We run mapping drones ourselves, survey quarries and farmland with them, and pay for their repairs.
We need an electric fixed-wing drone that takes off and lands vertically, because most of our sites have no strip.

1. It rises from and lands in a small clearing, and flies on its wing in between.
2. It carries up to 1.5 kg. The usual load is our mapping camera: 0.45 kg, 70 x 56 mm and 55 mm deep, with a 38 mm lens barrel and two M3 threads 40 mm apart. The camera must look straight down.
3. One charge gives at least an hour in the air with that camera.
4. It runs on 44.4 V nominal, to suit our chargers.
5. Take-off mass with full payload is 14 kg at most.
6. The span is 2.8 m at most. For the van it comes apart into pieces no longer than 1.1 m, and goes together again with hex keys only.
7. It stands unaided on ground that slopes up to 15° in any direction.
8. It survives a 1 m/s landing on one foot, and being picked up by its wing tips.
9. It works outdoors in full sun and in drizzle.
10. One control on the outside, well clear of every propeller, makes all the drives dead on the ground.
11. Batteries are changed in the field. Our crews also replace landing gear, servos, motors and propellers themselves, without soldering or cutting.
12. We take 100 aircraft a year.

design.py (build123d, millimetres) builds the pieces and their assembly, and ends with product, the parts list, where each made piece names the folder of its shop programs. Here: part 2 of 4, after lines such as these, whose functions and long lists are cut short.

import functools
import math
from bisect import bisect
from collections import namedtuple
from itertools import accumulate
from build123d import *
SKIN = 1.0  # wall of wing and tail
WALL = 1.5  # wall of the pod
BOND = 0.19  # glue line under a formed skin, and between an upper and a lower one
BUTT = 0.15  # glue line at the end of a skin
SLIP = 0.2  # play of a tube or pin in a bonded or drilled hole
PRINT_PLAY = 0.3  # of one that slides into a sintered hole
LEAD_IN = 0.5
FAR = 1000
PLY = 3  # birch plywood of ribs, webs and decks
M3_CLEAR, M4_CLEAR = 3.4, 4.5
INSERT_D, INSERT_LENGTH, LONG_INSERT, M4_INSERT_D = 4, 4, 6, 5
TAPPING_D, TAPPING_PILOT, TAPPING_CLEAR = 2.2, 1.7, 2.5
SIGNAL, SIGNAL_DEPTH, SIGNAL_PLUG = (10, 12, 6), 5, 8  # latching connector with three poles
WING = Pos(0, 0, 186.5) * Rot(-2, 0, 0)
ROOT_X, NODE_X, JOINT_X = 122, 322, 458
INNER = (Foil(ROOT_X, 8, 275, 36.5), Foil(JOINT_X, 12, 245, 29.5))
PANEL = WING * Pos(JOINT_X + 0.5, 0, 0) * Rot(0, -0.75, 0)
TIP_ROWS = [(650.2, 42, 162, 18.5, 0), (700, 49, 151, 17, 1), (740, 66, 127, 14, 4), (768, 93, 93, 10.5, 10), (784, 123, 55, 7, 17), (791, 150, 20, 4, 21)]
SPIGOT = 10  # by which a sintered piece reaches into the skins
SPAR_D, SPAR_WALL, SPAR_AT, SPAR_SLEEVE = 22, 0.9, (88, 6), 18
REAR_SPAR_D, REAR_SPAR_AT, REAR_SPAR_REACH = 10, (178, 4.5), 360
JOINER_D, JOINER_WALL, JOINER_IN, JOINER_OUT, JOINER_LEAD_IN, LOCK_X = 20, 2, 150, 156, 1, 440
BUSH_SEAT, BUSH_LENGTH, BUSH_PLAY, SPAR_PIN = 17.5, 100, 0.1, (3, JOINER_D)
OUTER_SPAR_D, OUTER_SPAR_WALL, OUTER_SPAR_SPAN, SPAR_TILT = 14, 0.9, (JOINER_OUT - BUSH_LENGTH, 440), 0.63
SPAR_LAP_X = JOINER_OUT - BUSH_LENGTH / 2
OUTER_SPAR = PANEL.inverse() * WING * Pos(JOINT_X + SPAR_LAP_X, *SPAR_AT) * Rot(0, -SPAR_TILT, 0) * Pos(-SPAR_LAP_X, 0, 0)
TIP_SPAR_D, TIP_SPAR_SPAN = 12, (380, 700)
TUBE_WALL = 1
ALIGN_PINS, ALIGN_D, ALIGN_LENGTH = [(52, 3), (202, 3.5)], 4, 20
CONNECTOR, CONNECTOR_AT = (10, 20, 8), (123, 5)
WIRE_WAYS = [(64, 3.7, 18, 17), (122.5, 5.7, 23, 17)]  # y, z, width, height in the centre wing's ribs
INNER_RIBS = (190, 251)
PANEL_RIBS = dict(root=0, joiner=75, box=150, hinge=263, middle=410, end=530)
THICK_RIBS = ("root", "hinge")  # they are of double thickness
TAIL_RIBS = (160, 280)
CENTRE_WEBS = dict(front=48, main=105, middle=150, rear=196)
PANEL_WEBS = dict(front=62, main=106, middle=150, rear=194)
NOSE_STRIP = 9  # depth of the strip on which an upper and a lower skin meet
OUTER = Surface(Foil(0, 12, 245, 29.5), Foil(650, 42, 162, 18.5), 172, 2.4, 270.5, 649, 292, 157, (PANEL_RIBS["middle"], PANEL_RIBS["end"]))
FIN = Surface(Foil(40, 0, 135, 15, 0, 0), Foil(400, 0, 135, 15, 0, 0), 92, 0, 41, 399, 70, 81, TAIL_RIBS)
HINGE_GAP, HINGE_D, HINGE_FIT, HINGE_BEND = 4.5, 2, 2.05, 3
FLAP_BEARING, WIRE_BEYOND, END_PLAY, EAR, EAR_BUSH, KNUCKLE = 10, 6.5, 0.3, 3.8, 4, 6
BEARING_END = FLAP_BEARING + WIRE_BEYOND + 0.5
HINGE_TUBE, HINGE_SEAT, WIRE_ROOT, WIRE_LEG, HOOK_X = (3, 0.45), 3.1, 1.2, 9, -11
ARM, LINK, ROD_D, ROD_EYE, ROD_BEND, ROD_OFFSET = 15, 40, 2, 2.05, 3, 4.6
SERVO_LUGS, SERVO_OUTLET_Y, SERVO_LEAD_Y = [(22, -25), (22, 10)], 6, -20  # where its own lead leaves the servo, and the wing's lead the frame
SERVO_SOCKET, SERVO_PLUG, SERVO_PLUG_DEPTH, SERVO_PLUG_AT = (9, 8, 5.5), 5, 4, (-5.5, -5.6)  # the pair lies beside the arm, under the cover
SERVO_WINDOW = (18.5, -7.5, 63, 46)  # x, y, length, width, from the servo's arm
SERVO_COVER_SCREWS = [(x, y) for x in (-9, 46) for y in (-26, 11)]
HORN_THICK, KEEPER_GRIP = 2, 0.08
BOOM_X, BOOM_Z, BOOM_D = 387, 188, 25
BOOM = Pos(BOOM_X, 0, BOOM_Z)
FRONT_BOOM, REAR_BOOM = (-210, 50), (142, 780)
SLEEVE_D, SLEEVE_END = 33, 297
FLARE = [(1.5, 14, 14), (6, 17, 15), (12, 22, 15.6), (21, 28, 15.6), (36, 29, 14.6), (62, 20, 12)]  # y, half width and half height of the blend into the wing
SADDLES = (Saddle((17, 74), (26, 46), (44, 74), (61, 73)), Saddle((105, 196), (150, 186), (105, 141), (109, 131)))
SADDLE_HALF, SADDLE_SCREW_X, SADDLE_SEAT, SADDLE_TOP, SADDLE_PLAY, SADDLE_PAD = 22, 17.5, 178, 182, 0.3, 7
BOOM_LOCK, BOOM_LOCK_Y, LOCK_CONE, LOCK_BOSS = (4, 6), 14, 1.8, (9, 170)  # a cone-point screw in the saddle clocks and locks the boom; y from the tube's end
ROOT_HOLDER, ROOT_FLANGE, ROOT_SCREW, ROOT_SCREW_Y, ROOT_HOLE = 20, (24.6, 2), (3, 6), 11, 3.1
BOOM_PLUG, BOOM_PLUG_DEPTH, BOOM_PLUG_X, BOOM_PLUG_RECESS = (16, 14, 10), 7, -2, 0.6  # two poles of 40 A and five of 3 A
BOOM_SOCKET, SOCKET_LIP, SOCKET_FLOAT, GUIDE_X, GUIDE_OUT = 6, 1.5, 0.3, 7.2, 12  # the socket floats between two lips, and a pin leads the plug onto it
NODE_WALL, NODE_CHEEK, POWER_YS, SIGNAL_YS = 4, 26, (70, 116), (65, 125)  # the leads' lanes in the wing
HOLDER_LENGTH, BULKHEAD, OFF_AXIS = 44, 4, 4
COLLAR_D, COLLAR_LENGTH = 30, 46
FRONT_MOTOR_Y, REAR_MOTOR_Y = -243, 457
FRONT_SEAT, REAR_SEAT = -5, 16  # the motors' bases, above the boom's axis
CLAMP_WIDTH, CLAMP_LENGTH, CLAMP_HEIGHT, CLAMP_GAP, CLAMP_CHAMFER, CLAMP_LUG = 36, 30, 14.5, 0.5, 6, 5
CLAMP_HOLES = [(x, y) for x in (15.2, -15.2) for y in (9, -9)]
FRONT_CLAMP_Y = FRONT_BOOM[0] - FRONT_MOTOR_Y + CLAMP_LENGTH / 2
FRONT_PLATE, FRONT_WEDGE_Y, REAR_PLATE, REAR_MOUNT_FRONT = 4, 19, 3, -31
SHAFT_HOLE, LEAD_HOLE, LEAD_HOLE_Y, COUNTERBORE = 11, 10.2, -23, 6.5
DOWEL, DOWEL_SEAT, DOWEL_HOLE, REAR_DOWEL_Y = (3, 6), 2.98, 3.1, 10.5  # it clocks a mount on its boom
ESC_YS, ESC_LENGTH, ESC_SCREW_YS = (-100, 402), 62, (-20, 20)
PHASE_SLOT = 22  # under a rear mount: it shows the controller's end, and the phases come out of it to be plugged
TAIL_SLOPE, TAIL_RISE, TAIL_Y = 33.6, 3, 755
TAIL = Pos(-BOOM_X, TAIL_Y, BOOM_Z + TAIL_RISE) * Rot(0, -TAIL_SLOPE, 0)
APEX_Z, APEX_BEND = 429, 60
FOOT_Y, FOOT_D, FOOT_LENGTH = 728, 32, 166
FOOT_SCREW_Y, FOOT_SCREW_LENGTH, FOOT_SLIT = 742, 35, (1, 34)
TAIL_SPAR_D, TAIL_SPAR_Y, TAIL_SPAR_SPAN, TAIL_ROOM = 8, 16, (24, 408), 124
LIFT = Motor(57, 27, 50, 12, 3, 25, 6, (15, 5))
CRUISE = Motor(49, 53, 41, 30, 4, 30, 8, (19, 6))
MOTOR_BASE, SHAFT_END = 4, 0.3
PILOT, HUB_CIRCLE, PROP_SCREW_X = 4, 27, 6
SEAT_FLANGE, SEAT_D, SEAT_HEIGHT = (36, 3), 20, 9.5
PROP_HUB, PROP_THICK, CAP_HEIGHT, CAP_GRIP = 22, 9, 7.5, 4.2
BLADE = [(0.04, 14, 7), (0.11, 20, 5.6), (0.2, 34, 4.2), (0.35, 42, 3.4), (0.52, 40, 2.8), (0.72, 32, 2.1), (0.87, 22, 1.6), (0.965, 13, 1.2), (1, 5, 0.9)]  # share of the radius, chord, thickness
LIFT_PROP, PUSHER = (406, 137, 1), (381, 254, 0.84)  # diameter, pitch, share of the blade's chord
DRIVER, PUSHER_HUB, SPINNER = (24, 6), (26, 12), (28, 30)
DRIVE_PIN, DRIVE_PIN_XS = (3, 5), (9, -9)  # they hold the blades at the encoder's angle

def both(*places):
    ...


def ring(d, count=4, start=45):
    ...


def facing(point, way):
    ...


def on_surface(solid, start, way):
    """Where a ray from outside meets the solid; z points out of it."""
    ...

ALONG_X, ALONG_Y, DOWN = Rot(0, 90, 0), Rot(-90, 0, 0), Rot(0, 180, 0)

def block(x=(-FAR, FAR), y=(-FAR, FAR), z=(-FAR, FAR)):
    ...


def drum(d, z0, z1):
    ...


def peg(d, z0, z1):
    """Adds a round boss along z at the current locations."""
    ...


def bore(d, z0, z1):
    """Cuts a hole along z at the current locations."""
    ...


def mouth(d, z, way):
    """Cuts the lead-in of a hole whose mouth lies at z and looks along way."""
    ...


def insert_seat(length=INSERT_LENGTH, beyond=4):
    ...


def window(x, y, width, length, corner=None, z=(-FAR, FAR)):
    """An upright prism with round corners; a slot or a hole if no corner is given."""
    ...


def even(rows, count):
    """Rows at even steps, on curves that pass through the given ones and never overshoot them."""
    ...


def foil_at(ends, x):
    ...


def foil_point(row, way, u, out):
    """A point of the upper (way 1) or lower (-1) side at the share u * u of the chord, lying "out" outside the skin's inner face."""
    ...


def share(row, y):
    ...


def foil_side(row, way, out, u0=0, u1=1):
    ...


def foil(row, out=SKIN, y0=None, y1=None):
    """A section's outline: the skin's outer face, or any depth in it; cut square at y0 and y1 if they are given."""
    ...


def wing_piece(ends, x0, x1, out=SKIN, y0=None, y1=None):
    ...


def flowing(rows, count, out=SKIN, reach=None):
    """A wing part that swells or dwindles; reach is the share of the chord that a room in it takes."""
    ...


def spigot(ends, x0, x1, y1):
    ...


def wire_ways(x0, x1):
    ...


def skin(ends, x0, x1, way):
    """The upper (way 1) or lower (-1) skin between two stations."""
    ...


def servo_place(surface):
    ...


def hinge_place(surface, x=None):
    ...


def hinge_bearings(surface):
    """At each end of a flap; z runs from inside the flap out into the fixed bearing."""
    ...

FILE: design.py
def hinge_ears(surface):
    """Where the ribs' ears carry the wire; z runs along it."""
    return [hinge_place(surface, x + PLY / 2) * ALONG_X for x in surface.ears]


def servo_window(surface, grow=0):
    x, y, length, width = SERVO_WINDOW
    return servo_place(surface) * window(x, y, length + 2 * grow, width + 2 * grow, 4 + grow, (-40, 0))


@functools.cache
def cover_screws(surface):
    outside = wing_piece(surface, surface.root.x, surface.tip.x)
    return [on_surface(outside, (servo_place(surface) * Pos(x, y, -50)).position, (0, 0, 1)) for x, y in SERVO_COVER_SCREWS]


AILERON_BAY = (OUTER.flap_from - 1, OUTER.hinge_y - HINGE_GAP)
BAY_RELIEF, BAY_RUN_ON = 4, 4  # the router's cutter runs on past the corner


def panel_skin(way):
    x, y = AILERON_BAY
    with BuildPart() as panel:
        add(skin(OUTER, OUTER.root.x, OUTER.tip.x, way))
        add([block((x, FAR), (y, FAR)), window(x + BAY_RELIEF / 2, y + BAY_RELIEF / 2, BAY_RELIEF, 2 * BAY_RUN_ON + BAY_RELIEF)], mode=Mode.SUBTRACT)
        if way < 0:
            add(servo_window(OUTER), mode=Mode.SUBTRACT)
    return panel.part


def centre_skin(way):
    with BuildPart() as centre:
        add(skin(INNER, ROOT_X + BUTT, NODE_X - BUTT, way))
    return centre.part


def tail_skin(way):
    with BuildPart() as tail:
        add(skin(FIN, FIN.root.x + BUTT, FIN.tip.x - BUTT, way))
        add(block(y=(FIN.hinge_y - HINGE_GAP, FAR)), mode=Mode.SUBTRACT)
        if way < 0:
            add(servo_window(FIN), mode=Mode.SUBTRACT)
    return tail.part


@functools.cache
def make_left_centre_upper_skin():
    return centre_skin(1)


@functools.cache
def make_left_centre_lower_skin():
    return centre_skin(-1)


@functools.cache
def make_left_panel_upper_skin():
    return panel_skin(1)


@functools.cache
def make_left_panel_lower_skin():
    return panel_skin(-1)


def make_right_centre_upper_skin():
    return mirror(make_left_centre_upper_skin(), Plane.YZ)


def make_right_centre_lower_skin():
    return mirror(make_left_centre_lower_skin(), Plane.YZ)


def make_right_panel_upper_skin():
    return mirror(make_left_panel_upper_skin(), Plane.YZ)


def make_right_panel_lower_skin():
    return mirror(make_left_panel_lower_skin(), Plane.YZ)


TAIL_MIDDLE = Pos((FIN.root.x + FIN.tip.x) / 2, 0, 0)


def make_tail_outer_skin():
    with BuildPart() as tail:
        add(TAIL_MIDDLE.inverse() * tail_skin(1))
    return tail.part


@functools.cache
def make_right_tail_inner_skin():
    return tail_skin(-1)


def make_left_tail_inner_skin():
    return mirror(make_right_tail_inner_skin(), Plane.YZ)


def mid_height(ends, x, y):
    row = foil_at(ends, x)
    return sum(foil_point(row, way, share(row, y), 0).Z for way in (1, -1)) / 2


def rib(ends, x, end_y, holes, slots=(), webs=(), thick=PLY, ear=False):
    """A rib from station x outward, cut square to its smaller face. holes: y, z, d; slots: y, z, width, height, corner; webs: y of its half laps."""
    row = foil_at(ends, x + thick)._replace(x=0)
    with BuildPart() as part:
        with BuildSketch(Plane.YZ):
            add(Plane.YZ.to_local_coords(Face(foil(row, -BOND, y1=end_y + 1))))
            with Locations((end_y + 10, 0), (row.nose + NOSE_STRIP + 0.3 - 10, 0)):
                Rectangle(20, 60, mode=Mode.SUBTRACT)
            if ear:
                with Locations((ends.hinge_y - 2, ends.hinge_z)):
                    SlotCenterToCenter(4, 2 * EAR)
                with Locations((ends.hinge_y, ends.hinge_z)):
                    Circle(HINGE_SEAT / 2, mode=Mode.SUBTRACT)
            for y in webs:
                with Locations((y, mid_height(ends, x, y) - 0.1)):
                    Rectangle(PLY + SLIP, 30, align=(Align.CENTER, Align.MIN), mode=Mode.SUBTRACT)
            for y, z, d in holes:
                with Locations((y, z)):
                    Circle(d / 2, mode=Mode.SUBTRACT)
            for y, z, width, height, corner in slots:
                with Locations((y, z)):
                    RectangleRounded(width, height, corner, mode=Mode.SUBTRACT)
        extrude(amount=thick / 2, both=True)
    return part.part


def centre_rib(x):
    holes = [(*SPAR_AT, SPAR_D + SLIP), (*REAR_SPAR_AT, REAR_SPAR_D + SLIP)]
    return rib(INNER, x, 238, holes, [(*way, 3) for way in WIRE_WAYS], CENTRE_WEBS.values())


def make_inner_centre_rib():
    return centre_rib(INNER_RIBS[0])


def make_outer_centre_rib():
    return centre_rib(INNER_RIBS[1])


def in_panel(x, y, z):
    """Where a line along the centre wing's span, through y and z, crosses station x of the outer panel."""
    point = (PANEL.inverse() * WING * Pos(JOINT_X + 0.5 + x, y, z)).position
    return point.Y, point.Z


def rib_thickness(name):
    return PLY * (2 if name in THICK_RIBS else 1)


PANEL_LEAD = (115, 3.5, 9)
TUBE_HOLE = (OUTER.hinge_y, OUTER.hinge_z, HINGE_SEAT)
LONG_WEBS = (PANEL_WEBS["front"], PANEL_WEBS["main"])


def panel_rib(name, end_y, holes=(), slots=(), webs=()):
    """It is threaded on the thickest of the three spar tubes that passes it."""
    x, thick = PANEL_RIBS[name], rib_thickness(name)
    middle = x + thick / 2
    _, y, z = (OUTER_SPAR * Pos(middle, 0, 0)).position
    spar = (*in_panel(middle, *SPAR_AT), JOINER_D + SLIP) if middle < JOINER_OUT else (y, z, (OUTER_SPAR_D if middle < OUTER_SPAR_SPAN[1] else TIP_SPAR_D) + SLIP)
    return rib(OUTER, x, end_y, [spar, *holes], slots, webs, thick, x in OUTER.ears)


def make_root_rib():
    """The hinge wire's bent end lies in its slot, shut in by the centre wing"""
    pins = [(*in_panel(PLY, *at), ALIGN_D + SLIP) for at in ALIGN_PINS]
    plug = (*in_panel(PLY, *CONNECTOR_AT), CONNECTOR[1] + SLIP, CONNECTOR[2] + SLIP, 1)
    return panel_rib("root", 226, pins, [plug, (OUTER.hinge_y + WIRE_LEG / 2 + 1, OUTER.hinge_z, WIRE_LEG + 6, 4.5, 1)])


def make_joiner_rib():
    return panel_rib("joiner", 220, [PANEL_LEAD, TUBE_HOLE], webs=PANEL_WEBS.values())


def make_box_rib():
    return panel_rib("box", 216, [PANEL_LEAD, TUBE_HOLE], webs=PANEL_WEBS.values())


def make_hinge_rib():
    """Carries the hinge tube's end, the aileron's inner bearing"""
    return panel_rib("hinge", 208, [PANEL_LEAD, TUBE_HOLE], webs=LONG_WEBS)


def make_middle_rib():
    return panel_rib("middle", OUTER.hinge_y - HINGE_GAP, slots=[(132, 3.6, 34, 9, 4)], webs=(*LONG_WEBS, OUTER.web_y + PLY / 2))


def make_end_rib():
    return panel_rib("end", OUTER.hinge_y - HINGE_GAP, slots=[(132, 3.3, 34, 7, 3)], webs=(*LONG_WEBS, OUTER.web_y + PLY / 2))


def make_tail_rib():
    return rib(FIN, TAIL_RIBS[0], FIN.hinge_y - HINGE_GAP, [(TAIL_SPAR_Y, 0, TAIL_SPAR_D + SLIP)], [(48, 0, 36, 5, 2)], [FIN.web_y + PLY / 2], ear=True)


def web(ends, x0, x1, y, ribs, bridge=None):
    """A web from skin to skin about the plane y, lapped over the ribs (station, thickness) between its ends. bridge: x0, x1, z of a gap under it."""
    rows = [foil_at(ends, x0 + (x1 - x0) * k / 6) for k in range(7)]
    edge = lambda way: [(row.x, way * min(way * foil_point(row, way, share(row, y + side), -BOND).Z for side in (-PLY / 2, PLY / 2))) for row in rows]
    gaps = [(x - SLIP / 2, x + thick + SLIP / 2, mid_height(ends, x, y) + 0.1) for x, thick in ribs if x0 < x < x1]
    with BuildPart() as part:
        with BuildSketch(Plane.XZ):
            Polygon(*edge(-1), *edge(1)[::-1], align=None)
            for start, end, top in gaps + [bridge] * bool(bridge):
                with Locations((start, top)):
                    Rectangle(end - start, 30, align=(Align.MIN, Align.MAX), mode=Mode.SUBTRACT)
        extrude(amount=PLY / 2, both=True)
    return part.part


CENTRE_SPAN = (ROOT_X + SPIGOT + 0.1, NODE_X - SPIGOT - 0.1)
TAIL_SPAN = (FIN.root.x + SPIGOT + 0.1, FIN.tip.x - SPIGOT - 0.1)
PANEL_END = OUTER.tip.x - SPIGOT - 0.1
PANEL_STATIONS = [(x, rib_thickness(name)) for name, x in PANEL_RIBS.items()]
STRIP_JOINT = PANEL_RIBS["hinge"] + PLY


def make_centre_web(name):
    return web(INNER, *CENTRE_SPAN, CENTRE_WEBS[name], [(x, PLY) for x in INNER_RIBS])


def make_panel_web(name):
    """Two run out to the tip, one of them over the servo; two end at the aileron"""
    y, over_servo = PANEL_WEBS[name], (OUTER.servo_x - 19, OUTER.servo_x + 56, OUTER.hinge_z + 6.2)
    end = PANEL_END if y in LONG_WEBS else PANEL_RIBS["hinge"] - 0.1
    return web(OUTER, rib_thickness("root") + 0.1, end, y, PANEL_STATIONS, over_servo if name == "main" else None)


def make_aileron_web():
    """Closes the box ahead of the aileron"""
    return web(OUTER, PANEL_RIBS["hinge"] + rib_thickness("hinge") + 0.1, PANEL_END, OUTER.web_y + PLY / 2, PANEL_STATIONS)


def make_tail_web():
    return web(FIN, *TAIL_SPAN, FIN.web_y + PLY / 2, [(x, PLY) for x in TAIL_RIBS])


def nose_strip(ends, x0, x1):
    """Fills the leading edge ahead of the ribs; both skins lap onto it."""
    with BuildPart() as strip:
        add(Solid.make_loft([foil(row, -BOND, y1=row.nose + NOSE_STRIP) for row in (foil_at(ends, x0), foil_at(ends, x1))], ruled=True))
    return strip.part


def make_left_centre_nose_strip():
    return nose_strip(INNER, *CENTRE_SPAN)


def make_left_inner_nose_strip():
    return nose_strip(OUTER, 0, STRIP_JOINT - 0.05)


def make_left_outer_nose_strip():
    return nose_strip(OUTER, STRIP_JOINT + 0.05, PANEL_END)


def make_right_centre_nose_strip():
    return mirror(make_left_centre_nose_strip(), Plane.YZ)


def make_right_inner_nose_strip():
    return mirror(make_left_inner_nose_strip(), Plane.YZ)


def make_right_outer_nose_strip():
    return mirror(make_left_outer_nose_strip(), Plane.YZ)


def make_tail_nose_strip():
    return nose_strip(FIN, *TAIL_SPAN)


def flap_section(surface, x, out):
    row = foil_at(surface, x)
    upper, lower = (foil_side(row, way, out, share(row, surface.hinge_y), 1 if out == SKIN else 0.965) for way in (1, -1))
    top, bottom = upper @ 0, lower @ 0
    nose = Edge.make_three_point_arc(top, (top + bottom) / 2 - Vector(0, (top.Z - bottom.Z) / 2, 0), bottom)
    return Wire([upper, nose, lower, Edge.make_line(upper @ 1, lower @ 1)])


def horn_slot(surface):
    return hinge_place(surface) * block((-HORN_THICK / 2 - 0.1, HORN_THICK / 2 + 0.1), (3.9, 19.1), (-30, 1.1))


def flap(surface):
    """A hollow control surface with a round nose, three ribs, a bearing at each end, two knuckles and a slot for its horn."""
    x0, x1 = surface.flap_from, surface.flap_to
    form = lambda a, b, out: Solid.make_loft([flap_section(surface, x, out) for x in (a, b)], ruled=True)
    ribs = [block((x - 0.5, x + 0.5)) - hinge_place(surface, x) * ALONG_X * window(0, 3, 5, 12, None, (-2, 2)) for x in (x0 + (x1 - x0) * k / 4 for k in (1, 2, 3))]
    bosses = [p * drum(5.6, 0, 20) for p in hinge_bearings(surface)]
    knuckles = hinge_ears(surface)
    solid = [hinge_place(surface) * block((-3, 3), (2, 21), (-30, 30)), *[p * block(y=(-20, EAR + 3), z=(-KNUCKLE, KNUCKLE)) for p in knuckles]]
    with BuildPart() as part:
        add(form(x0, x1, SKIN))
        add(form(x0 + 1.5, x1 - 1.5, 0).cut(*ribs, *bosses, *solid), mode=Mode.SUBTRACT)
        add(horn_slot(surface), mode=Mode.SUBTRACT)
        with Locations(*knuckles):
            add(block(y=(-20, EAR + 1.2), z=(-EAR_BUSH / 2 - END_PLAY, EAR_BUSH / 2 + END_PLAY)), mode=Mode.SUBTRACT)
            bore(HINGE_D + PRINT_PLAY, -KNUCKLE - 1, KNUCKLE + 1)
            mouth(HINGE_D + PRINT_PLAY, -KNUCKLE, -1)
        with Locations(*hinge_bearings(surface)):
            bore(HINGE_FIT, -1, FLAP_BEARING + 1)
        with Locations(hinge_bearings(surface)[1]):
            mouth(HINGE_FIT, 0, -1)
        with Locations(*[hinge_place(surface, x) * Pos(0, 7, 0) * ALONG_X for x in (x0, x1)]):
            bore(4.2, -3, 3)  # lets the powder out
    return part.part


@functools.cache
def make_left_aileron():
    return flap(OUTER)

def make_right_aileron():
    return mirror(make_left_aileron(), Plane.YZ)


@functools.cache
def make_right_ruddervator():
    return flap(FIN)


def make_left_ruddervator():
    return mirror(make_right_ruddervator(), Plane.YZ)


def servo_frame(surface):
    """Bonded inside the lower skin: a rim for the cover, and a wall with two posts for the servo's lugs and a trough for its plug."""
    at, (x, y, length, width) = servo_place(surface), SERVO_WINDOW
    front, rear = surface.hinge_y - LINK - 40, surface.hinge_y - LINK + 26
    room = lambda out: wing_piece(surface, surface.servo_x - 25, surface.servo_x + 62, out, front, rear)
    wall, trough = at * window(x - 2, y, 55, 46, 3, (-30, 5.4)), SERVO_PLUG_AT[0] - (SERVO_SOCKET[2] + SLIP) / 2
    bosses = [p * drum(6, -7.5, 0) for p in cover_screws(surface)]
    with BuildPart() as frame:
        add(room(-BOND) & at * window(x, y, length + 10, width + 8, 6, (-30, 5.4)))
        add((room(-1.6) + at * block((-30, 70), (-50, 40), (0, 30))).cut(wall, *bosses), mode=Mode.SUBTRACT)
        with Locations(at):
            add(window(x, y, 46, 41, 1.5, (-30, -0.75 + 1.5)), mode=Mode.SUBTRACT)
            add(block((trough, x + 23), (-22.8, 7.8), (-30, 30)), mode=Mode.SUBTRACT)
            add(block((-20, 0), (SERVO_LEAD_Y - 2.5, SERVO_LEAD_Y + 2.5), (-2.2, 30)), mode=Mode.SUBTRACT)  # the wing's lead is laid in before the skins close
            with Locations(*SERVO_LUGS):
                bore(TAPPING_PILOT, 0, 10)
        with Locations(*cover_screws(surface)):
            bore(TAPPING_PILOT, -9, 0)
    return frame.part


def servo_cover(surface):
    x = surface.servo_x
    with BuildPart() as cover:
        add(wing_piece(surface, x - 20, x + 60) & servo_window(surface, -0.3))
        add(wing_piece(surface, x - 21, x + 61, -BOND + 0.03, y1=surface.hinge_y), mode=Mode.SUBTRACT)
        add(servo_place(surface) * window(0, 0, 4, 22), mode=Mode.SUBTRACT)  # the arm's slot
        with Locations(*cover_screws(surface)):
            bore(TAPPING_CLEAR, -3, 2)
    return cover.part


@functools.cache
def make_left_aileron_servo_frame():
    return servo_frame(OUTER)


def make_right_aileron_servo_frame():
    return mirror(make_left_aileron_servo_frame(), Plane.YZ)


@functools.cache
def make_right_tail_servo_frame():
    return servo_frame(FIN)


def make_left_tail_servo_frame():
    return mirror(make_right_tail_servo_frame(), Plane.YZ)


@functools.cache
def make_left_aileron_servo_cover():
    return servo_cover(OUTER)


def make_right_aileron_servo_cover():
    return mirror(make_left_aileron_servo_cover(), Plane.YZ)


@functools.cache
def make_right_tail_servo_cover():
    return servo_cover(FIN)


def make_left_tail_servo_cover():
    return mirror(make_right_tail_servo_cover(), Plane.YZ)


def make_horn():
    """Its origin lies on the hinge line, its eye an arm's length below."""
    with BuildPart() as horn:
        with BuildSketch(Plane.YZ):
            with BuildLine():
                Polyline((0, -ARM + 3.2), (4, -9), (4, 1), (19, 1), (19, -5), (1.9, -ARM - 2.6))
                ThreePointArc((1.9, -ARM - 2.6), (-3.2, -ARM), (0, -ARM + 3.2))
            make_face()
            with Locations((0, -ARM)):
                Circle(ROD_EYE / 2, mode=Mode.SUBTRACT)
        extrude(amount=HORN_THICK / 2, both=True)
    return horn.part


ROD_PATH = [(4, -LINK / 2, 0), (-ROD_OFFSET, -LINK / 2, 0), (-ROD_OFFSET, LINK / 2, 0), (4, LINK / 2, 0)]


def make_pushrod():
    with BuildPart() as rod:
        with BuildLine() as path:
            FilletPolyline(*ROD_PATH, radius=ROD_BEND)
        with BuildSketch(Plane(ROD_PATH[0], z_dir=(1, 0, 0))):
            Circle(ROD_D / 2)
        sweep(path=path.line)
    return rod.part


def hinge_wire(start, end, hook):
    """Along x, with a leg to draw it by. The tail's leg turns back round a screw."""
    r = HINGE_BEND
    with BuildPart() as wire:
        with BuildLine() as path:
            FilletPolyline((end, 0, 0), (start, 0, 0), (start, WIRE_LEG, 0), radius=r)
            if hook:
                ThreePointArc((start, WIRE_LEG, 0), (start, WIRE_LEG + r, r), (start, WIRE_LEG, 2 * r))
                Line((start, WIRE_LEG, 2 * r), (start, WIRE_LEG - r, 2 * r))
        with BuildSketch(Plane((end, 0, 0), z_dir=(1, 0, 0))):
            Circle(HINGE_D / 2)
        sweep(path=path.line)
    return wire.part


AILERON_WIRE = (WIRE_ROOT, OUTER.flap_to + WIRE_BEYOND)
TAIL_WIRE = (HOOK_X - HINGE_D / 2, FIN.flap_to + WIRE_BEYOND)
HOOK_REACH, HOOK_TURN = math.hypot(WIRE_LEG, HINGE_BEND), math.degrees(math.atan2(HINGE_BEND, WIRE_LEG))
HINGE_TUBE_SPAN = (rib_thickness("root") + 1, OUTER.flap_from - END_PLAY)


def make_aileron_hinge_wire():
    return hinge_wire(*AILERON_WIRE, False)


def make_tail_hinge_wire():
    return hinge_wire(*TAIL_WIRE, True)


def make_hinge_tube():
    """Guides the aileron's wire from the root, and is its bush beside the horn"""
    return tube(*HINGE_TUBE, *HINGE_TUBE_SPAN)


def make_hinge_bush():
    """Bonded in a rib's ear; it stands out on both sides, so that the flap never rubs the wood"""
    return tube(*HINGE_TUBE, -EAR_BUSH / 2, EAR_BUSH / 2)


# ---------------------------------------------------------------- spars, boom sockets, tips


def tube(d, wall, z0, z1):
    with BuildPart() as part:
        with BuildSketch(Plane.XY.offset(z0)):
            Circle(d / 2)
            Circle(d / 2 - wall, mode=Mode.SUBTRACT)
        extrude(amount=z1 - z0)
    return part.part


def make_centre_spar():
    """Its bore takes the two joiners. Along z, with the lock screws' holes toward +x"""
    with BuildPart() as spar:
        add(tube(SPAR_D, SPAR_WALL, -JOINT_X + 1, JOINT_X - 1))
        with Locations(*[Pos(0, 0, z) * ALONG_X for z in (LOCK_X, -LOCK_X)]):
            bore(M3_CLEAR, 0, SPAR_D)
    return spar.part


def make_rear_spar():
    return tube(REAR_SPAR_D, TUBE_WALL, -REAR_SPAR_REACH, REAR_SPAR_REACH)


def make_joiner():
    """From the panel joint outward along z, with the lock screw's thread through both walls, along x"""
    with BuildPart() as joiner:
        add(tube(JOINER_D, JOINER_WALL, -JOINER_IN, JOINER_OUT))
        chamfer(joiner.edges().group_by(Axis.Z)[0].sort_by(SortBy.RADIUS)[-1], JOINER_LEAD_IN)
        with Locations(Pos(0, 0, LOCK_X - JOINT_X) * ALONG_X):
            bore(3, -JOINER_D, JOINER_D)
        bore(BUSH_SEAT, JOINER_OUT - BUSH_LENGTH - 1, JOINER_OUT)
        with Locations(Pos(0, 0, SPAR_LAP_X) * ALONG_Y):
            bore(DOWEL_HOLE, -JOINER_D, JOINER_D)
    return joiner.part


def make_spar_bush():
    """Lies in the joiner as that does; its bore rises outward, and crosses its axis at the pin"""
    with BuildPart() as bush:
        peg(BUSH_SEAT - BUSH_PLAY, -BUSH_LENGTH / 2, BUSH_LENGTH / 2)
        chamfer(bush.edges().sort_by(Axis.Z)[0], LEAD_IN)
        with Locations(Rot(0, -SPAR_TILT, 0)):
            bore(OUTER_SPAR_D + BUSH_PLAY, -BUSH_LENGTH, BUSH_LENGTH)
        with Locations(ALONG_Y):
            bore(DOWEL_HOLE, -BUSH_SEAT, BUSH_SEAT)
    return bush.part


def make_outer_spar():
    with BuildPart() as spar:
        add(tube(OUTER_SPAR_D, OUTER_SPAR_WALL, *OUTER_SPAR_SPAN))
        with Locations(Pos(0, 0, SPAR_LAP_X) * ALONG_Y):
            bore(DOWEL_HOLE, -OUTER_SPAR_D, OUTER_SPAR_D)
    return spar.part


def make_tip_spar():
    """Carries the wing where it is too thin for the outer spar"""
    return tube(TIP_SPAR_D, TUBE_WALL, *TIP_SPAR_SPAN)


def make_tail_spar():
    return tube(TAIL_SPAR_D, TUBE_WALL, *TAIL_SPAR_SPAN)


BOOM_ROOTS = [BOOM * Pos(0, FRONT_BOOM[1], 0), BOOM * Pos(0, REAR_BOOM[0], 0) * Rot(180, 0, 0)]  # x points outboard, and y out of the tube into the wing
SOCKET_BACK = ROOT_FLANGE[1] + SOCKET_LIP + BOOM_SOCKET
GUIDE_PIN = Pos(GUIDE_X, ROOT_FLANGE[1] - GUIDE_OUT, 0) * ALONG_Y
ROOT_INSERT = Pos(BOOM_PLUG_X - BOOM_PLUG[2] / 2 - SLIP - INSERT_LENGTH, -ROOT_SCREW_Y, 0) * Rot(0, -90, 0)
UNDER_BOOMS = [Pos(BOOM_X, (root * Pos(0, -BOOM_LOCK_Y, 0)).position.Y, BOOM_Z - BOOM_D / 2) for root in BOOM_ROOTS]
BOOM_LOCKS = [p * DOWN * Pos(0, 0, BOOM_LOCK[1] - LOCK_CONE + (BOOM_LOCK[0] - ROOT_HOLE) / 2) for p in UNDER_BOOMS]
BOOM_INSERTS = [p * Pos(0, 0, -SLIP) for p in UNDER_BOOMS]
SADDLE_SCREWS = [Pos(BOOM_X + x, y, SADDLE_SEAT) * DOWN for saddle in SADDLES for y in saddle.screws for x in (SADDLE_SCREW_X, -SADDLE_SCREW_X)]
SADDLE_INSERTS = [p * Pos(0, 0, SADDLE_SEAT - SADDLE_TOP - CLAMP_GAP) for p in SADDLE_SCREWS]
LOCK_SCREW = WING * Pos(LOCK_X, SPAR_AT[0], -9.6) * DOWN
ALIGN_PLACES = [WING * Pos(JOINT_X - 13, *at) * ALONG_X for at in ALIGN_PINS]
WING_CONNECTOR = WING * Pos(JOINT_X, *CONNECTOR_AT)
TIP_SPAR = OUTER_SPAR * ALONG_X


def connector_pocket(size, reach):
    """A way along y for a connector's body."""
    width, _, height = size
    return block((-(width + SLIP) / 2, (width + SLIP) / 2), (-reach, reach), (-(height + SLIP) / 2, (height + SLIP) / 2))


def boom_plug_way(grow, y0, y1):
    """A way for the boom's connector, in the frame of the boom's root."""
    return ALONG_Y * window(BOOM_PLUG_X, 0, BOOM_PLUG[2] + 2 * grow, BOOM_PLUG[0] + 2 * grow, 1.3, (y0, y1))


def saddle_prism(saddle, grow=0, top=SADDLE_TOP):
    """The saddle's outline, with its cover over the leads."""
    spans = ((BOOM_X - SADDLE_HALF, BOOM_X + SADDLE_HALF, *saddle.span), (NODE_X + NODE_WALL + 2, BOOM_X, *saddle.cover))
    clamp, cover = (window((x0 + x1) / 2, (y0 + y1) / 2, x1 - x0 + 2 * grow, y1 - y0 + 2 * grow, 3 + grow, (160, top)) for x0, x1, y0, y1 in spans)
    return clamp + cover


@functools.cache
def boom_node():
    """The wing from the leads' bays to the panel joint, before the saddles are parted from it."""
    y, r, seat = SPAR_AT[0], SLEEVE_D / 2, ROOT_FLANGE[1]
    solid = [
        block((BOOM_X - NODE_CHEEK, BOOM_X + NODE_CHEEK), (0, SADDLES[1].span[1] + 4)),
        *[WING * block(x, (y - 13, y + 13)) for x in ((0, NODE_X + NODE_WALL), (LOCK_X - 8, FAR))],
        WING * Pos(0, *REAR_SPAR_AT) * ALONG_X * drum(REAR_SPAR_D + 3.4, 0, BOOM_X),
        *[p * drum(ALIGN_D + 3, -4.5, 20) for p in ALIGN_PLACES],
        WING_CONNECTOR * block((-8, 5), (-12.5, 12.5), (-6, 6)),
    ]
    flare = Solid.make_loft([Wire([Edge.make_ellipse(across, high, Plane((BOOM_X, at, BOOM_Z), x_dir=(1, 0, 0), z_dir=(0, 1, 0)))]) for at, across, high in FLARE])
    rooms = (wing_piece(INNER, NODE_X + NODE_WALL, JOINT_X - 2.5, SKIN - WALL, y1=232), wing_piece(INNER, NODE_X - 20, NODE_X - 0.01, -1.5, y1=222))
    with BuildPart() as node:
        add(WING * wing_piece(INNER, NODE_X, JOINT_X))
        add(WING * spigot(INNER, NODE_X - SPIGOT, NODE_X + 1, 232))
        add(flare)
        add([(WING * room).cut(*solid) for room in rooms], mode=Mode.SUBTRACT)
        with BuildSketch(Plane.XY.offset(BOOM_Z)):
            with Locations((BOOM_X, 0)):
                Polygon((0, 0), (r - 1.8, 0), (r, 9), (r, SLEEVE_END - 45), (COLLAR_D / 2 + 0.3, SLEEVE_END), (0, SLEEVE_END), align=None)
        revolve(axis=Axis(BOOM.position, (0, 1, 0)))
        for y0, y1 in (saddle.room for saddle in SADDLES):  # the leads turn inboard here
            add(Plane.YZ.location * window((y0 + y1) / 2, BOOM_Z, y1 - y0, 19, 2, (BOOM_X - NODE_CHEEK - 1, BOOM_X + 3)), mode=Mode.SUBTRACT)
        for root in BOOM_ROOTS:  # the socket's pocket, and the windows in its lips
            add([root * boom_plug_way(SOCKET_FLOAT, seat + SOCKET_LIP - SLIP, SOCKET_BACK), root * boom_plug_way(-1, 0, SOCKET_BACK + 2 * SOCKET_LIP)], mode=Mode.SUBTRACT)
    return node.part


def boom_saddle(end):
    """end: 0 under the front boom, 1 under the rear one."""
    saddle, root = SADDLES[end], BOOM_ROOTS[end]
    with BuildPart() as part:
        add(boom_node() & saddle_prism(saddle))
        with Locations(*[(BOOM_X - SADDLE_SCREW_X, y) for y in saddle.screws]):
            peg(SADDLE_PAD, SADDLE_TOP - 1, SADDLE_TOP + CLAMP_GAP)
        with Locations(tuple(UNDER_BOOMS[end].position)[:2]):
            peg(*LOCK_BOSS, BOOM_Z - BOOM_D / 2)
        with Locations(root * ALONG_Y):
            bore(BOOM_D, -FAR, ROOT_FLANGE[1] + SLIP)
            mouth(BOOM_D, -abs(root.position.Y - saddle.span[end]), -1)
        with Locations(BOOM_INSERTS[end]):
            bore(M4_INSERT_D, -INSERT_LENGTH, 1)
            bore(M4_CLEAR, -10, 0)
        with Locations(*SADDLE_SCREWS):
            bore(M3_CLEAR, -10, 0)
            bore(COUNTERBORE, 0, 10)
    return part.part


@functools.cache
def make_left_front_saddle():
    return boom_saddle(0)


@functools.cache
def make_left_rear_saddle():
    return boom_saddle(1)


def make_right_front_saddle():
    return mirror(make_left_front_saddle(), Plane.YZ)


def make_right_rear_saddle():
    return mirror(make_left_rear_saddle(), Plane.YZ)


@functools.cache
def make_left_boom_socket():
    spar, rear_spar = (WING * Pos(0, *at) * ALONG_X for at in (SPAR_AT, REAR_SPAR_AT))
    with BuildPart() as socket:
        add(boom_node())
        add([saddle_prism(saddle, SADDLE_PLAY, SADDLE_TOP + CLAMP_GAP) for saddle in SADDLES], mode=Mode.SUBTRACT)
        with Locations(BOOM * Pos(0, 0, -PRINT_PLAY / 2) * ALONG_Y):  # a clamped boom lies on the roof of its bore
            bore(BOOM_D + PRINT_PLAY, -1, FRONT_BOOM[1] + ROOT_FLANGE[1])
            bore(BOOM_D + PRINT_PLAY, REAR_BOOM[0] - ROOT_FLANGE[1], SLEEVE_END + 1)
            bore(BOOM_D + 3.5, SADDLES[1].span[1] + 8, SLEEVE_END - 40)
            mouth(BOOM_D + PRINT_PLAY, 0, -1)
            mouth(BOOM_D + PRINT_PLAY, SLEEVE_END, 1)
        with Locations(*SADDLE_INSERTS):
            insert_seat(LONG_INSERT, 1.5)
        with Locations(*[root * GUIDE_PIN for root in BOOM_ROOTS]):
            bore(ALIGN_D + SLIP, 0, ALIGN_LENGTH)
        add(wire_ways(NODE_X - 1, NODE_X + NODE_WALL + 1), mode=Mode.SUBTRACT)
        with Locations(spar):
            bore(SPAR_D + SLIP, 0, JOINT_X - 1)
            bore(JOINER_D + 2 * SLIP, 0, JOINT_X + 1)
            mouth(SPAR_D + SLIP, NODE_X - SPIGOT, -1)
            mouth(JOINER_D + 2 * SLIP, JOINT_X, 1)
        with Locations(rear_spar):
            bore(REAR_SPAR_D + SLIP, 0, REAR_SPAR_REACH + 0.2)
            mouth(REAR_SPAR_D + SLIP, NODE_X - SPIGOT, -1)
        with Locations(*ALIGN_PLACES):
            bore(ALIGN_D + PRINT_PLAY, -3, 14)
            mouth(ALIGN_D + PRINT_PLAY, 13, 1)
        with Locations(WING_CONNECTOR):
            Box(2 * CONNECTOR[0], CONNECTOR[1] + SLIP, CONNECTOR[2] + SLIP, mode=Mode.SUBTRACT)
            with Locations(ALONG_X):  # the aileron's lead
                bore(6.5, BOOM_X - JOINT_X, 1 - CONNECTOR[0])
        with Locations(LOCK_SCREW):
            CounterSinkHole(M3_CLEAR / 2, 3.4, 8, 90)
            bore(6.8, 0, 3)
    return socket.part


def make_right_boom_socket():
    return mirror(make_left_boom_socket(), Plane.YZ)


@functools.cache
def make_left_wing_tip():
    x, straight, y, end = OUTER.tip.x, (OUTER.tip._replace(x=0), OUTER.tip), SPAR_AT[0], TIP_SPAR_SPAN[1]
    seats = [block(span, (y - 8, y + 8)) for span in ((0, x + 6), (end - 10, end + 3))]
    with BuildPart() as tip:
        add(flowing(TIP_ROWS, 12))
        add(spigot(straight, x - SPIGOT, x + 1, OUTER.web_y + PLY))
        add(flowing([(x + 2.5, *TIP_ROWS[0][1:]), *TIP_ROWS[1:4]], 8, -0.2, 0.85).cut(hinge_bearings(OUTER)[1] * drum(5.5, 0, 19), *seats), mode=Mode.SUBTRACT)
        add(wing_piece(straight, x - 20, x + 4, -1.5, OUTER.tip.nose + 9, OUTER.web_y).cut(seats[0]), mode=Mode.SUBTRACT)
        with Locations(TIP_SPAR):
            bore(TIP_SPAR_D + SLIP, 0, end + 0.5)
            mouth(TIP_SPAR_D + SLIP, x - SPIGOT, -1)
        with Locations(hinge_bearings(OUTER)[1]):
            bore(HINGE_FIT, 0, BEARING_END)
    return tip.part


def make_right_wing_tip():
    return mirror(make_left_wing_tip(), Plane.YZ)


# ---------------------------------------------------------------- tail

FOOT = Pos(-BOOM_X, FOOT_Y, BOOM_Z)
FOOT_SCREW = Pos(-BOOM_X, FOOT_SCREW_Y, BOOM_Z - FOOT_D / 2 - 0.5) * DOWN
FOOT_INSERT = FOOT_SCREW * Pos(0, 0, -FOOT_SCREW_LENGTH) * DOWN
HOOK_PAD = TAIL * hinge_place(FIN, HOOK_X) * Rot(0, -90, 0)  # the hinge wire's hook lies on it
HOOK_INSERT = HOOK_PAD * Pos(0, HOOK_REACH, 0)
BOOM_END = BOOM * Pos(0, REAR_BOOM[1], 0) * ALONG_X  # of the left boom; y points out of the tube, x along the foot's screw
IN_BOOM = Pos(0, 0, -OFF_AXIS) * Rot(0, 0, 180)
TAIL_SPAR = Pos(0, TAIL_SPAR_Y, 0) * ALONG_X
TAIL_LEAD_Y, FOOT_LEAD_Y = FIN.hinge_y - LINK + SERVO_LEAD_Y, 48


def tail_pocket(x0, x1):
    """Hollows the spigot at one end of a tail panel, behind the spar."""
    return wing_piece(FIN, x0, x1, -1.5, TAIL_SPAR_Y + 7, FIN.web_y)


@functools.cache
def make_right_tail_foot():
    r, socket, x = FOOT_D / 2, REAR_BOOM[1] - FOOT_Y, FIN.root.x
    axis = Axis(FOOT.position, (0, 1, 0))
    bosses = [TAIL_SPAR * drum(TAIL_SPAR_D + 3, 0, FAR), hinge_bearings(FIN)[0] * drum(5.5, 0, 19)]
    with BuildPart() as foot:
        with BuildSketch(Plane(FOOT)):
            with BuildLine():
                Polyline((r, 70), (r, 6), (r - 1.5, 0), (0, 0), (0, FOOT_LENGTH + 3), (4, FOOT_LENGTH + 3), (6.5, FOOT_LENGTH))
                TangentArc((r, 70), (6.5, FOOT_LENGTH), tangent=(0, 1))
            make_face()
        revolve(axis=axis)
        add(TAIL * wing_piece(FIN, 0, x))
        add(TAIL * spigot(FIN, x - 1, x + SPIGOT, FIN.web_y + PLY))
        add(TAIL * tail_pocket(x - 3, x + SPIGOT + 1), mode=Mode.SUBTRACT)
        add(TAIL * wing_piece(FIN, 15.5, x - 1.5, -0.2, TAIL_SPAR_Y + 1, TAIL_ROOM).cut(*bosses), mode=Mode.SUBTRACT)
        with BuildSketch(Plane(FOOT)):
            with BuildLine():
                Polyline((r - WALL, 70), (r - WALL, socket + BULKHEAD), (0, socket + BULKHEAD), (0, FOOT_LENGTH), (6.5 - WALL, FOOT_LENGTH))
                TangentArc((r - WALL, 70), (6.5 - WALL, FOOT_LENGTH), tangent=(0, 1))
            make_face()
        add(revolve(axis=axis, mode=Mode.PRIVATE) - HOOK_PAD * window(0, HOOK_REACH / 2, 14, 23, None, (-8, 20)), mode=Mode.SUBTRACT)
        with Locations(FOOT_SCREW):
            peg(8, -FOOT_SCREW_LENGTH, 0)
            bore(M3_CLEAR, -FOOT_SCREW_LENGTH, 0)
        with Locations(FOOT_INSERT):
            bore(INSERT_D, -INSERT_LENGTH, 1)
        with Locations(FOOT * ALONG_Y):  # the screw draws the slit end shut on the boom, and so it is drawn
            add(block((-r - 1, r + 1), (-FOOT_SLIT[0] / 2, FOOT_SLIT[0] / 2), (-1, FOOT_SLIT[1])), mode=Mode.SUBTRACT)
            bore(BOOM_D, -1, FOOT_SLIT[1] - 4)
            bore(BOOM_D + PRINT_PLAY, FOOT_SLIT[1] - 4, socket)
            bore(BOOM_D - 4, socket, socket + BULKHEAD + 1)  # the servo's plug and the slack of its lead pass here
            mouth(BOOM_D, 0, -1)
        with Locations(TAIL * TAIL_SPAR):
            bore(TAIL_SPAR_D + SLIP, TAIL_SPAR_SPAN[0], x + SPIGOT + 1)
        add(TAIL * ALONG_X * window(0, FOOT_LEAD_Y, SIGNAL[2] + 2, SIGNAL[0] + 5, None, (0, 20)), mode=Mode.SUBTRACT)
        with Locations(TAIL * hinge_bearings(FIN)[0]):
            bore(HINGE_FIT, 0, BEARING_END + 3)
            mouth(HINGE_FIT, BEARING_END + 2, 1)
        with Locations(HOOK_PAD):
            add(window(0, HOOK_REACH / 2, 11, 20, None, (0, 20)), mode=Mode.SUBTRACT)
            bore(M3_CLEAR, HOOK_X - 20, 0)
            mouth(M3_CLEAR + 1, 0, 1)
        with Locations(HOOK_INSERT):
            insert_seat(beyond=2)
    return foot.part


def make_left_tail_foot():
    return mirror(make_right_tail_foot(), Plane.YZ)


def make_tail_apex():
    x = FIN.tip.x
    corner = (APEX_Z - TAIL.position.Z) / math.sin(math.radians(TAIL_SLOPE))

    def arch(start, out, y1=None):
        left = [p.position for p in both(TAIL * Pos(start, 0, 0), TAIL * Pos(corner, 0, 0))]
        with BuildLine(mode=Mode.PRIVATE) as path:
            FilletPolyline(left[0], left[1], left[3], left[2], radius=APEX_BEND)
        return Solid.sweep(TAIL * Face(foil(FIN.tip._replace(x=start), out, y1=y1)), path.wire())

    joint, pocket = TAIL * spigot(FIN, x - SPIGOT, x + 1, FIN.web_y + PLY), TAIL * tail_pocket(x - SPIGOT - 1, x + 3)
    spars, pins = both(TAIL * TAIL_SPAR), both(TAIL * hinge_bearings(FIN)[1])
    bosses = [*[p * drum(TAIL_SPAR_D + 3, x, TAIL_SPAR_SPAN[1] + 2) for p in spars], *[p * drum(5.5, 0, 19) for p in pins]]
    outside, room = arch(x, SKIN), arch(x + WALL, -0.2, TAIL_ROOM).cut(*bosses)
    with BuildPart() as apex:
        add([outside, joint, joint.mirror(Plane.YZ)])
        add([pocket, pocket.mirror(Plane.YZ)], mode=Mode.SUBTRACT)
        add(room, mode=Mode.SUBTRACT)
        with Locations(*spars):
            bore(TAIL_SPAR_D + SLIP, x - SPIGOT - 1, TAIL_SPAR_SPAN[1])
        with Locations(*pins):
            bore(HINGE_FIT, 0, BEARING_END)
    return apex.part


# ---------------------------------------------------------------- booms and motor mounts


# The holes in each boom: y, the way from the axis that a drill comes from, diameter, and whether it passes both walls
FRONT_BOOM_HOLES = [
    (FRONT_BOOM[1] - ROOT_SCREW_Y, (1, 0, 0), ROOT_HOLE, True),
    (FRONT_BOOM[1] - BOOM_LOCK_Y, (0, 0, -1), ROOT_HOLE, False),
    (FRONT_MOTOR_Y + FRONT_CLAMP_Y, (0, 0, -1), DOWEL_HOLE, False),
    *[(ESC_YS[0] + y, (0, 0, -1), M3_CLEAR, False) for y in ESC_SCREW_YS],
]
REAR_BOOM_HOLES = [
    (REAR_BOOM[0] + ROOT_SCREW_Y, (1, 0, 0), ROOT_HOLE, True),
    (REAR_BOOM[0] + BOOM_LOCK_Y, (0, 0, -1), ROOT_HOLE, False),
    (REAR_MOTOR_Y + REAR_DOWEL_Y, (0, 0, 1), DOWEL_HOLE, False),
    *[(ESC_YS[1] + y, (0, 0, -1), M3_CLEAR, False) for y in ESC_SCREW_YS],
    (FOOT_SCREW_Y, (0, 0, 1), M3_CLEAR, True),
]
PHASE_SLOT_Y = REAR_MOTOR_Y + LEAD_HOLE_Y + (PHASE_SLOT - LEAD_HOLE) / 2


def boom(span, holes):
    with BuildPart() as part:
        add(ALONG_Y * tube(BOOM_D, TUBE_WALL, *span))
        for y, way, d, through in holes:
            with Locations(facing((0, y, 0), way)):
                bore(d, -BOOM_D * through, BOOM_D)
    return part.part


def make_front_boom():
    return boom(FRONT_BOOM, FRONT_BOOM_HOLES)


def make_rear_boom():
    with BuildPart() as part:
        add(boom(REAR_BOOM, REAR_BOOM_HOLES))
        add(window(0, PHASE_SLOT_Y, LEAD_HOLE, PHASE_SLOT, None, (0, BOOM_D)), mode=Mode.SUBTRACT)
    return part.part


def make_root_holder():
    """Shuts a boom's root, and its flange is the boom's stop. One set screw, flush in the tube's wall, holds it and the plug in it"""
    d, (flange, thick) = BOOM_D - 2 * TUBE_WALL - SLIP, ROOT_FLANGE
    with BuildPart() as holder:
        with Locations(ALONG_Y):
            peg(d, -ROOT_HOLDER, 0)
            peg(flange, 0, thick)
        chamfer([holder.edges().sort_by(Axis.Y)[end] for end in (0, -1)], LEAD_IN)
        add([boom_plug_way(SLIP / 2, -ROOT_HOLDER, 0), boom_plug_way(-1, 0, thick)], mode=Mode.SUBTRACT)
        with Locations(GUIDE_PIN):
            bore(ALIGN_D + PRINT_PLAY, -ROOT_HOLDER, GUIDE_OUT)
            mouth(ALIGN_D + PRINT_PLAY - LEAD_IN, GUIDE_OUT, 1)
        with Locations(ROOT_INSERT):
            bore(INSERT_D, -INSERT_LENGTH - 1, 1)
        with Locations(*[Pos(0, -BOOM_LOCK_Y, 0) * turn for turn in (Pos(), DOWN)]):
            bore(ROOT_HOLE, d / 2 - 1, d)  # room for the lock screw's point, whichever way up it stands
    return holder.part


def make_plug_holder():
    """Bonded into a boom's tail end: it holds the servo's socket, and keeps the foot's screw from crushing the tube"""
    d, across = BOOM_D - 2 * TUBE_WALL - SLIP, Pos(0, FOOT_SCREW_Y - REAR_BOOM[1], 0) * ALONG_X
    inside = ALONG_Y * drum(d - WALL, -HOLDER_LENGTH, 0)
    with BuildPart() as holder:
        add(ALONG_Y * tube(d, WALL, -HOLDER_LENGTH, 0))
        chamfer(holder.edges().group_by(Axis.Y)[0].sort_by(SortBy.RADIUS)[-1], LEAD_IN)
        add(inside & block(y=(-SIGNAL[1], 0), z=(-FAR, SIGNAL[2] / 2 - OFF_AXIS + 2)))
        add(inside & across * drum(M3_CLEAR + 2 * WALL, -d, d))
        add(IN_BOOM * connector_pocket(SIGNAL, SIGNAL[1]), mode=Mode.SUBTRACT)
        with Locations(across):
            bore(M3_CLEAR, -d, d)
    return holder.part


COLLAR_GROOVES, COLLAR_GROOVE = (10, 18, 26, 34), (2, 0.8)  # places; width and depth
COLLAR_PLAY, COLLAR_CHAMFER = 0.1, 1


def make_boom_collar():
    with BuildPart() as collar:
        add(tube(COLLAR_D, (COLLAR_D - BOOM_D - COLLAR_PLAY) / 2, 0, COLLAR_LENGTH))
        chamfer(collar.edges().filter_by(GeomType.CIRCLE).group_by(SortBy.RADIUS)[-1], COLLAR_CHAMFER)
        add([tube(COLLAR_D, COLLAR_GROOVE[1], z, z + COLLAR_GROOVE[0]) for z in COLLAR_GROOVES], mode=Mode.SUBTRACT)
    return collar.part


CLAMP_THREAD, CLAMP_TAP_DRILL, CLAMP_TAP_DEPTH = 2.5, 2.05, 8
CLAMP_CLEAR, CLAMP_POCKET, MOUNT_CORNER = 2.9, 5, 3


def make_clamp_cap():
    """The boom's axis is y; the cap lies above it."""
    half = CLAMP_WIDTH / 2
    with BuildPart() as cap:
        add(block((-half, half), (-CLAMP_LENGTH / 2, CLAMP_LENGTH / 2), (CLAMP_GAP, CLAMP_HEIGHT)))
        chamfer(cap.edges().filter_by(Axis.Y).group_by(Axis.Z)[-1], CLAMP_CHAMFER)
        with Locations(ALONG_Y):
            bore(BOOM_D, -CLAMP_LENGTH, CLAMP_LENGTH)
        with BuildSketch(Plane.XY.offset(CLAMP_LUG)):
            with Locations(*[(x + math.copysign(5, x), y) for x, y in CLAMP_HOLES]):
                SlotCenterToCenter(10, CLAMP_POCKET)
        extrude(amount=CLAMP_HEIGHT, mode=Mode.SUBTRACT)
        with Locations(*CLAMP_HOLES):
            bore(CLAMP_CLEAR, 0, CLAMP_HEIGHT)
    return cap.part


def make_front_mount():
    """Its origin lies where the motor's axis meets the boom's."""
    half, y0, y1 = CLAMP_WIDTH / 2, FRONT_CLAMP_Y - CLAMP_LENGTH / 2, FRONT_CLAMP_Y + CLAMP_LENGTH / 2
    with BuildPart() as mount:
        with BuildSketch(Plane.XY.offset(FRONT_SEAT)):
            Circle(half)
            Rectangle(CLAMP_WIDTH, y1, align=(Align.CENTER, Align.MIN))
        extrude(amount=-FRONT_PLATE)
        add(block((-half, half), (FRONT_WEDGE_Y, y1), (-CLAMP_HEIGHT, FRONT_SEAT)))
        add(block((-half, half), (y0, y1), (FRONT_SEAT, -CLAMP_GAP)))
        chamfer(mount.edges().filter_by(Axis.Y).group_by(Axis.Z)[0], CLAMP_CHAMFER - 1)
        with BuildSketch():
            with BuildLine():
                RadiusArc((0, y0 - BOOM_D / 2), (BOOM_D / 2, y0), -BOOM_D / 2)
                Polyline((BOOM_D / 2, y0), (BOOM_D / 2, y1), (0, y1), (0, y0 - BOOM_D / 2))
            make_face()
        revolve(axis=Axis.Y, mode=Mode.SUBTRACT)
        bore(SHAFT_HOLE, -CLAMP_HEIGHT, 0)
        with Locations(*ring(LIFT.circle)):
            bore(M3_CLEAR, -CLAMP_HEIGHT, 0)
        with Locations(*[(x, FRONT_CLAMP_Y + y) for x, y in CLAMP_HOLES]):
            bore(CLAMP_TAP_DRILL, -CLAMP_HEIGHT, 0)
            bore(CLAMP_THREAD, -CLAMP_GAP - CLAMP_TAP_DEPTH, 0)
        with Locations((0, FRONT_CLAMP_Y)):
            bore(DOWEL_SEAT, -CLAMP_HEIGHT, 0)
    return mount.part

def make_rear_mount():
    with BuildPart() as mount:
        with BuildSketch(Plane.XY.offset(CLAMP_GAP)):
            with Locations((0, (REAR_MOUNT_FRONT + CLAMP_LENGTH / 2) / 2)):
                RectangleRounded(CLAMP_WIDTH, CLAMP_LENGTH / 2 - REAR_MOUNT_FRONT, MOUNT_CORNER)
        extrude(amount=REAR_SEAT - CLAMP_GAP)
        with Locations(ALONG_Y):
            bore(BOOM_D, -FAR, FAR)
        bore(SHAFT_HOLE, 0, REAR_SEAT)
        with Locations((0, LEAD_HOLE_Y)):
            bore(LEAD_HOLE, 0, REAR_SEAT)
        with Locations(*ring(LIFT.circle)):
            bore(M3_CLEAR, 0, REAR_SEAT)
            bore(COUNTERBORE, 0, REAR_SEAT - REAR_PLATE)
        with Locations(*CLAMP_HOLES):
            bore(CLAMP_TAP_DRILL, 0, REAR_SEAT)
            bore(CLAMP_THREAD, 0, CLAMP_GAP + CLAMP_TAP_DEPTH)
        with Locations((0, REAR_DOWEL_Y)):
            bore(DOWEL_SEAT, 0, REAR_SEAT)
    return mount.part


# ---------------------------------------------------------------- rotors

PROP_SCREWS = [(PROP_SCREW_X, 0), (-PROP_SCREW_X, 0)]
CAP_CHAMFER, CAP_COUNTERBORE = 1.5, 6


def make_hub_seat():
    with BuildPart() as seat:
        peg(SEAT_FLANGE[0], 0, SEAT_FLANGE[1])
        peg(SEAT_D, 0, SEAT_HEIGHT)
        chamfer(seat.edges().filter_by(GeomType.CIRCLE).group_by(Axis.Z)[1].sort_by(SortBy.RADIUS)[-1], LEAD_IN)
        bore(PILOT, 0, SEAT_HEIGHT)
        with Locations(*ring(HUB_CIRCLE)):
            bore(M3_CLEAR, 0, SEAT_HEIGHT)
        with Locations(*PROP_SCREWS):
            bore(3, 0, SEAT_HEIGHT)
    return seat.part


def make_hub_cap():
    with BuildPart() as cap:
        peg(PROP_HUB, 0, CAP_HEIGHT)
        chamfer(cap.edges().sort_by(Axis.Z)[-1], CAP_CHAMFER)
        bore(PILOT + 0.1, 0, CAP_HEIGHT)
        with Locations(*PROP_SCREWS):
            bore(M3_CLEAR, 0, CAP_HEIGHT)
            bore(CAP_COUNTERBORE, CAP_GRIP, CAP_HEIGHT)
    return cap.part


SPINNER_NOSE, SPINNER_LAND, SPINNER_THREAD, SPINNER_DRILL = 4, 6, 13, 16  # tip radius, straight length, depths
SPINNER_BAR = (4, 21)  # the tommy bar's hole and its height
SPINNER_LOCK_Z, SPINNER_LOCK = 4.5, 8  # two brass set screws lock it on the shaft


def make_spinner():
    """The M8 nut that clamps the pusher"""
    d, length = SPINNER
    with BuildPart() as spinner:
        with BuildSketch(Plane.XZ):
            with BuildLine():
                Polyline((SPINNER_NOSE, length), (0, length), (0, 0), (d / 2, 0), (d / 2, SPINNER_LAND))
                TangentArc((d / 2, SPINNER_LAND), (SPINNER_NOSE, length), tangent=(0, 1))
            make_face()
        revolve(axis=Axis.Z)
        bore(6.8, 0, SPINNER_DRILL)
        bore(CRUISE.shaft, 0, SPINNER_THREAD)
        with Locations(Pos(0, 0, SPINNER_BAR[1]) * ALONG_X):
            bore(SPINNER_BAR[0], -d, d)
        with Locations(Pos(0, 0, SPINNER_LOCK_Z) * ALONG_Y):
            bore(3, -d, d)
    return spinner.part


def propeller(d, pitch, breadth, hub, thick, holes):
    """Two twisted blades that blow toward -z when they turn anticlockwise about z."""
    back = [(0.5, 0), (0.42, 0.3), (0.18, 0.52), (-0.15, 0.42), (-0.38, 0.12), (-0.5, -0.15)]
    face = [(0.5, 0), (0.43, -0.32), (0.22, -0.48), (-0.1, -0.42), (-0.36, -0.3), (-0.5, -0.15)]
    sections = []
    for r, chord, depth in even([(part * d / 2, chord * breadth, depth) for part, chord, depth in BLADE], 14):
        twist = math.degrees(math.atan(pitch / (2 * math.pi * r))) * (1 - math.exp(-(((r - 8) / 26) ** 2)))
        place = Pos(r, 0, thick / 2) * Rot(twist, 0, 0)
        sides = [[(place * Pos(0, u * chord, v * depth)).position for u, v in side] for side in (back, face)]
        sections.append(Wire([Edge.make_spline(points, parameters=list(range(6))) for points in sides]))
    with BuildPart() as prop:
        peg(hub, 0, thick)
        with PolarLocations(0, 2):
            add(Solid.make_loft(sections))
        for x, hole in holes:
            with Locations((x, 0)):
                bore(hole, 0, thick)
    return prop.part


@functools.cache
def make_anticlockwise_rotor():
    return propeller(*LIFT_PROP, PROP_HUB, PROP_THICK, [(0, PILOT), *[(x, 3.1) for x, _ in PROP_SCREWS]])


def make_clockwise_rotor():
    return mirror(make_anticlockwise_rotor(), Plane.YZ)


def make_pusher():
    """Left-handed, with two holes for the driver's pins."""
    return mirror(propeller(*PUSHER, *PUSHER_HUB, [(0, CRUISE.shaft + 0.05), *[(x, DRIVE_PIN[0] + 0.05) for x in DRIVE_PIN_XS]]), Plane.YZ)


def bearing_heights(motor):
    return (1.2, motor.height - 4 - motor.bearing[1])


def make_motor_base(motor):
    outside, width = motor.bearing
    with BuildPart() as base:
        with BuildSketch():
            Circle(motor.d / 2 - 2)
            with PolarLocations(motor.d / 2, 2, 90):
                Circle(motor.d * 0.16, mode=Mode.SUBTRACT)  # the phases reach the windings through one notch, and air through the other
            with Locations(*ring(motor.circle)):
                Circle(motor.bolt / 2, mode=Mode.SUBTRACT)
        extrude(amount=MOTOR_BASE)
        peg(outside + 4, 0, motor.height - 4)
        bore(outside - 2, 0, motor.height)
        bore(outside, 0, bearing_heights(motor)[0] + width)
        bore(outside, bearing_heights(motor)[1], motor.height)
    return base.part


def make_motor_bearing(motor):
    outside, width = motor.bearing
    with BuildPart() as bearing:
        add(tube(outside, (outside - motor.shaft) / 2, 0, width))
        add([tube(outside - 2.4, 2, z, z + 0.3) for z in (0, width - 0.3)], mode=Mode.SUBTRACT)  # the shields
    return bearing.part


def make_motor_stator(motor):
    """Twelve teeth with their coils, and toward +y the tab on which the phases end."""
    middle, hub = (MOTOR_BASE + motor.height - 3) / 2, motor.bearing[0] / 2 + 2
    with BuildPart() as stator:
        add(tube(2 * hub + 4, 2, middle - motor.stack / 2, middle + motor.stack / 2))
        with Locations((0, 0, middle)), PolarLocations(0, 12):
            add(block((hub + 1, motor.stator / 2 - 0.4), (-1.2, 1.2), (-motor.stack / 2, motor.stack / 2)))
            add(block((hub + 2.6, motor.stator / 2 - 1.6), (-2.9, 2.9), (-motor.stack / 2 - 2, motor.stack / 2 + 2)))
            add(block((motor.stator / 2 - 1.6, motor.stator / 2 - 0.4), (-3.8, 3.8), (-motor.stack / 2, motor.stack / 2)))
        add(block((-4, 4), (hub + 4, motor.d / 2 - 2), (MOTOR_BASE + 0.2, middle - motor.stack / 2 - 1)))
    return stator.part


def motor_bell(motor):
    """Steel ring, fourteen magnets, vented lid and shaft."""
    middle, gap = (MOTOR_BASE + motor.height - 3) / 2, motor.stator / 2 + 0.3
    with BuildPart() as bell:
        peg(motor.d, MOTOR_BASE + 0.5, motor.height)
        chamfer(bell.edges().sort_by(Axis.Z)[-1], 2.2)
        bore(motor.d - 2.6, 0, motor.height - 3)
        add(tube(motor.d + 1, 0.9, motor.height - 5.5, motor.height - 4.7), mode=Mode.SUBTRACT)  # seam of ring and lid
        with Locations((0, 0, middle)), PolarLocations(0, 14):
            add(block((gap, motor.d / 2 - 1), (-3.6, 3.6), (-motor.stack / 2, motor.stack / 2)))
        with Locations((0, 0, motor.height)), PolarLocations(motor.d * 0.385, 8):
            add(window(0, 0, 6, motor.d * 0.2, None, (-3, 0)), mode=Mode.SUBTRACT)
        peg(motor.shaft - 0.02, SHAFT_END, motor.height)
        peg(motor.shaft + 2.5, SHAFT_END, bearing_heights(motor)[0] - 0.05)  # circlip
        peg(motor.shaft + 2.5, motor.height - 3.95, motor.height)
    return bell.part


def make_lift_bell():
    with BuildPart() as bell:
        add(motor_bell(LIFT))
        peg(PILOT - 0.02, LIFT.height, LIFT.height + SEAT_HEIGHT + PROP_THICK + CAP_HEIGHT + 2.5)
        chamfer(bell.edges().sort_by(Axis.Z)[-1], LEAD_IN)
        with Locations(*ring(HUB_CIRCLE)):
            bore(3, LIFT.height - 3, LIFT.height)
    return bell.part
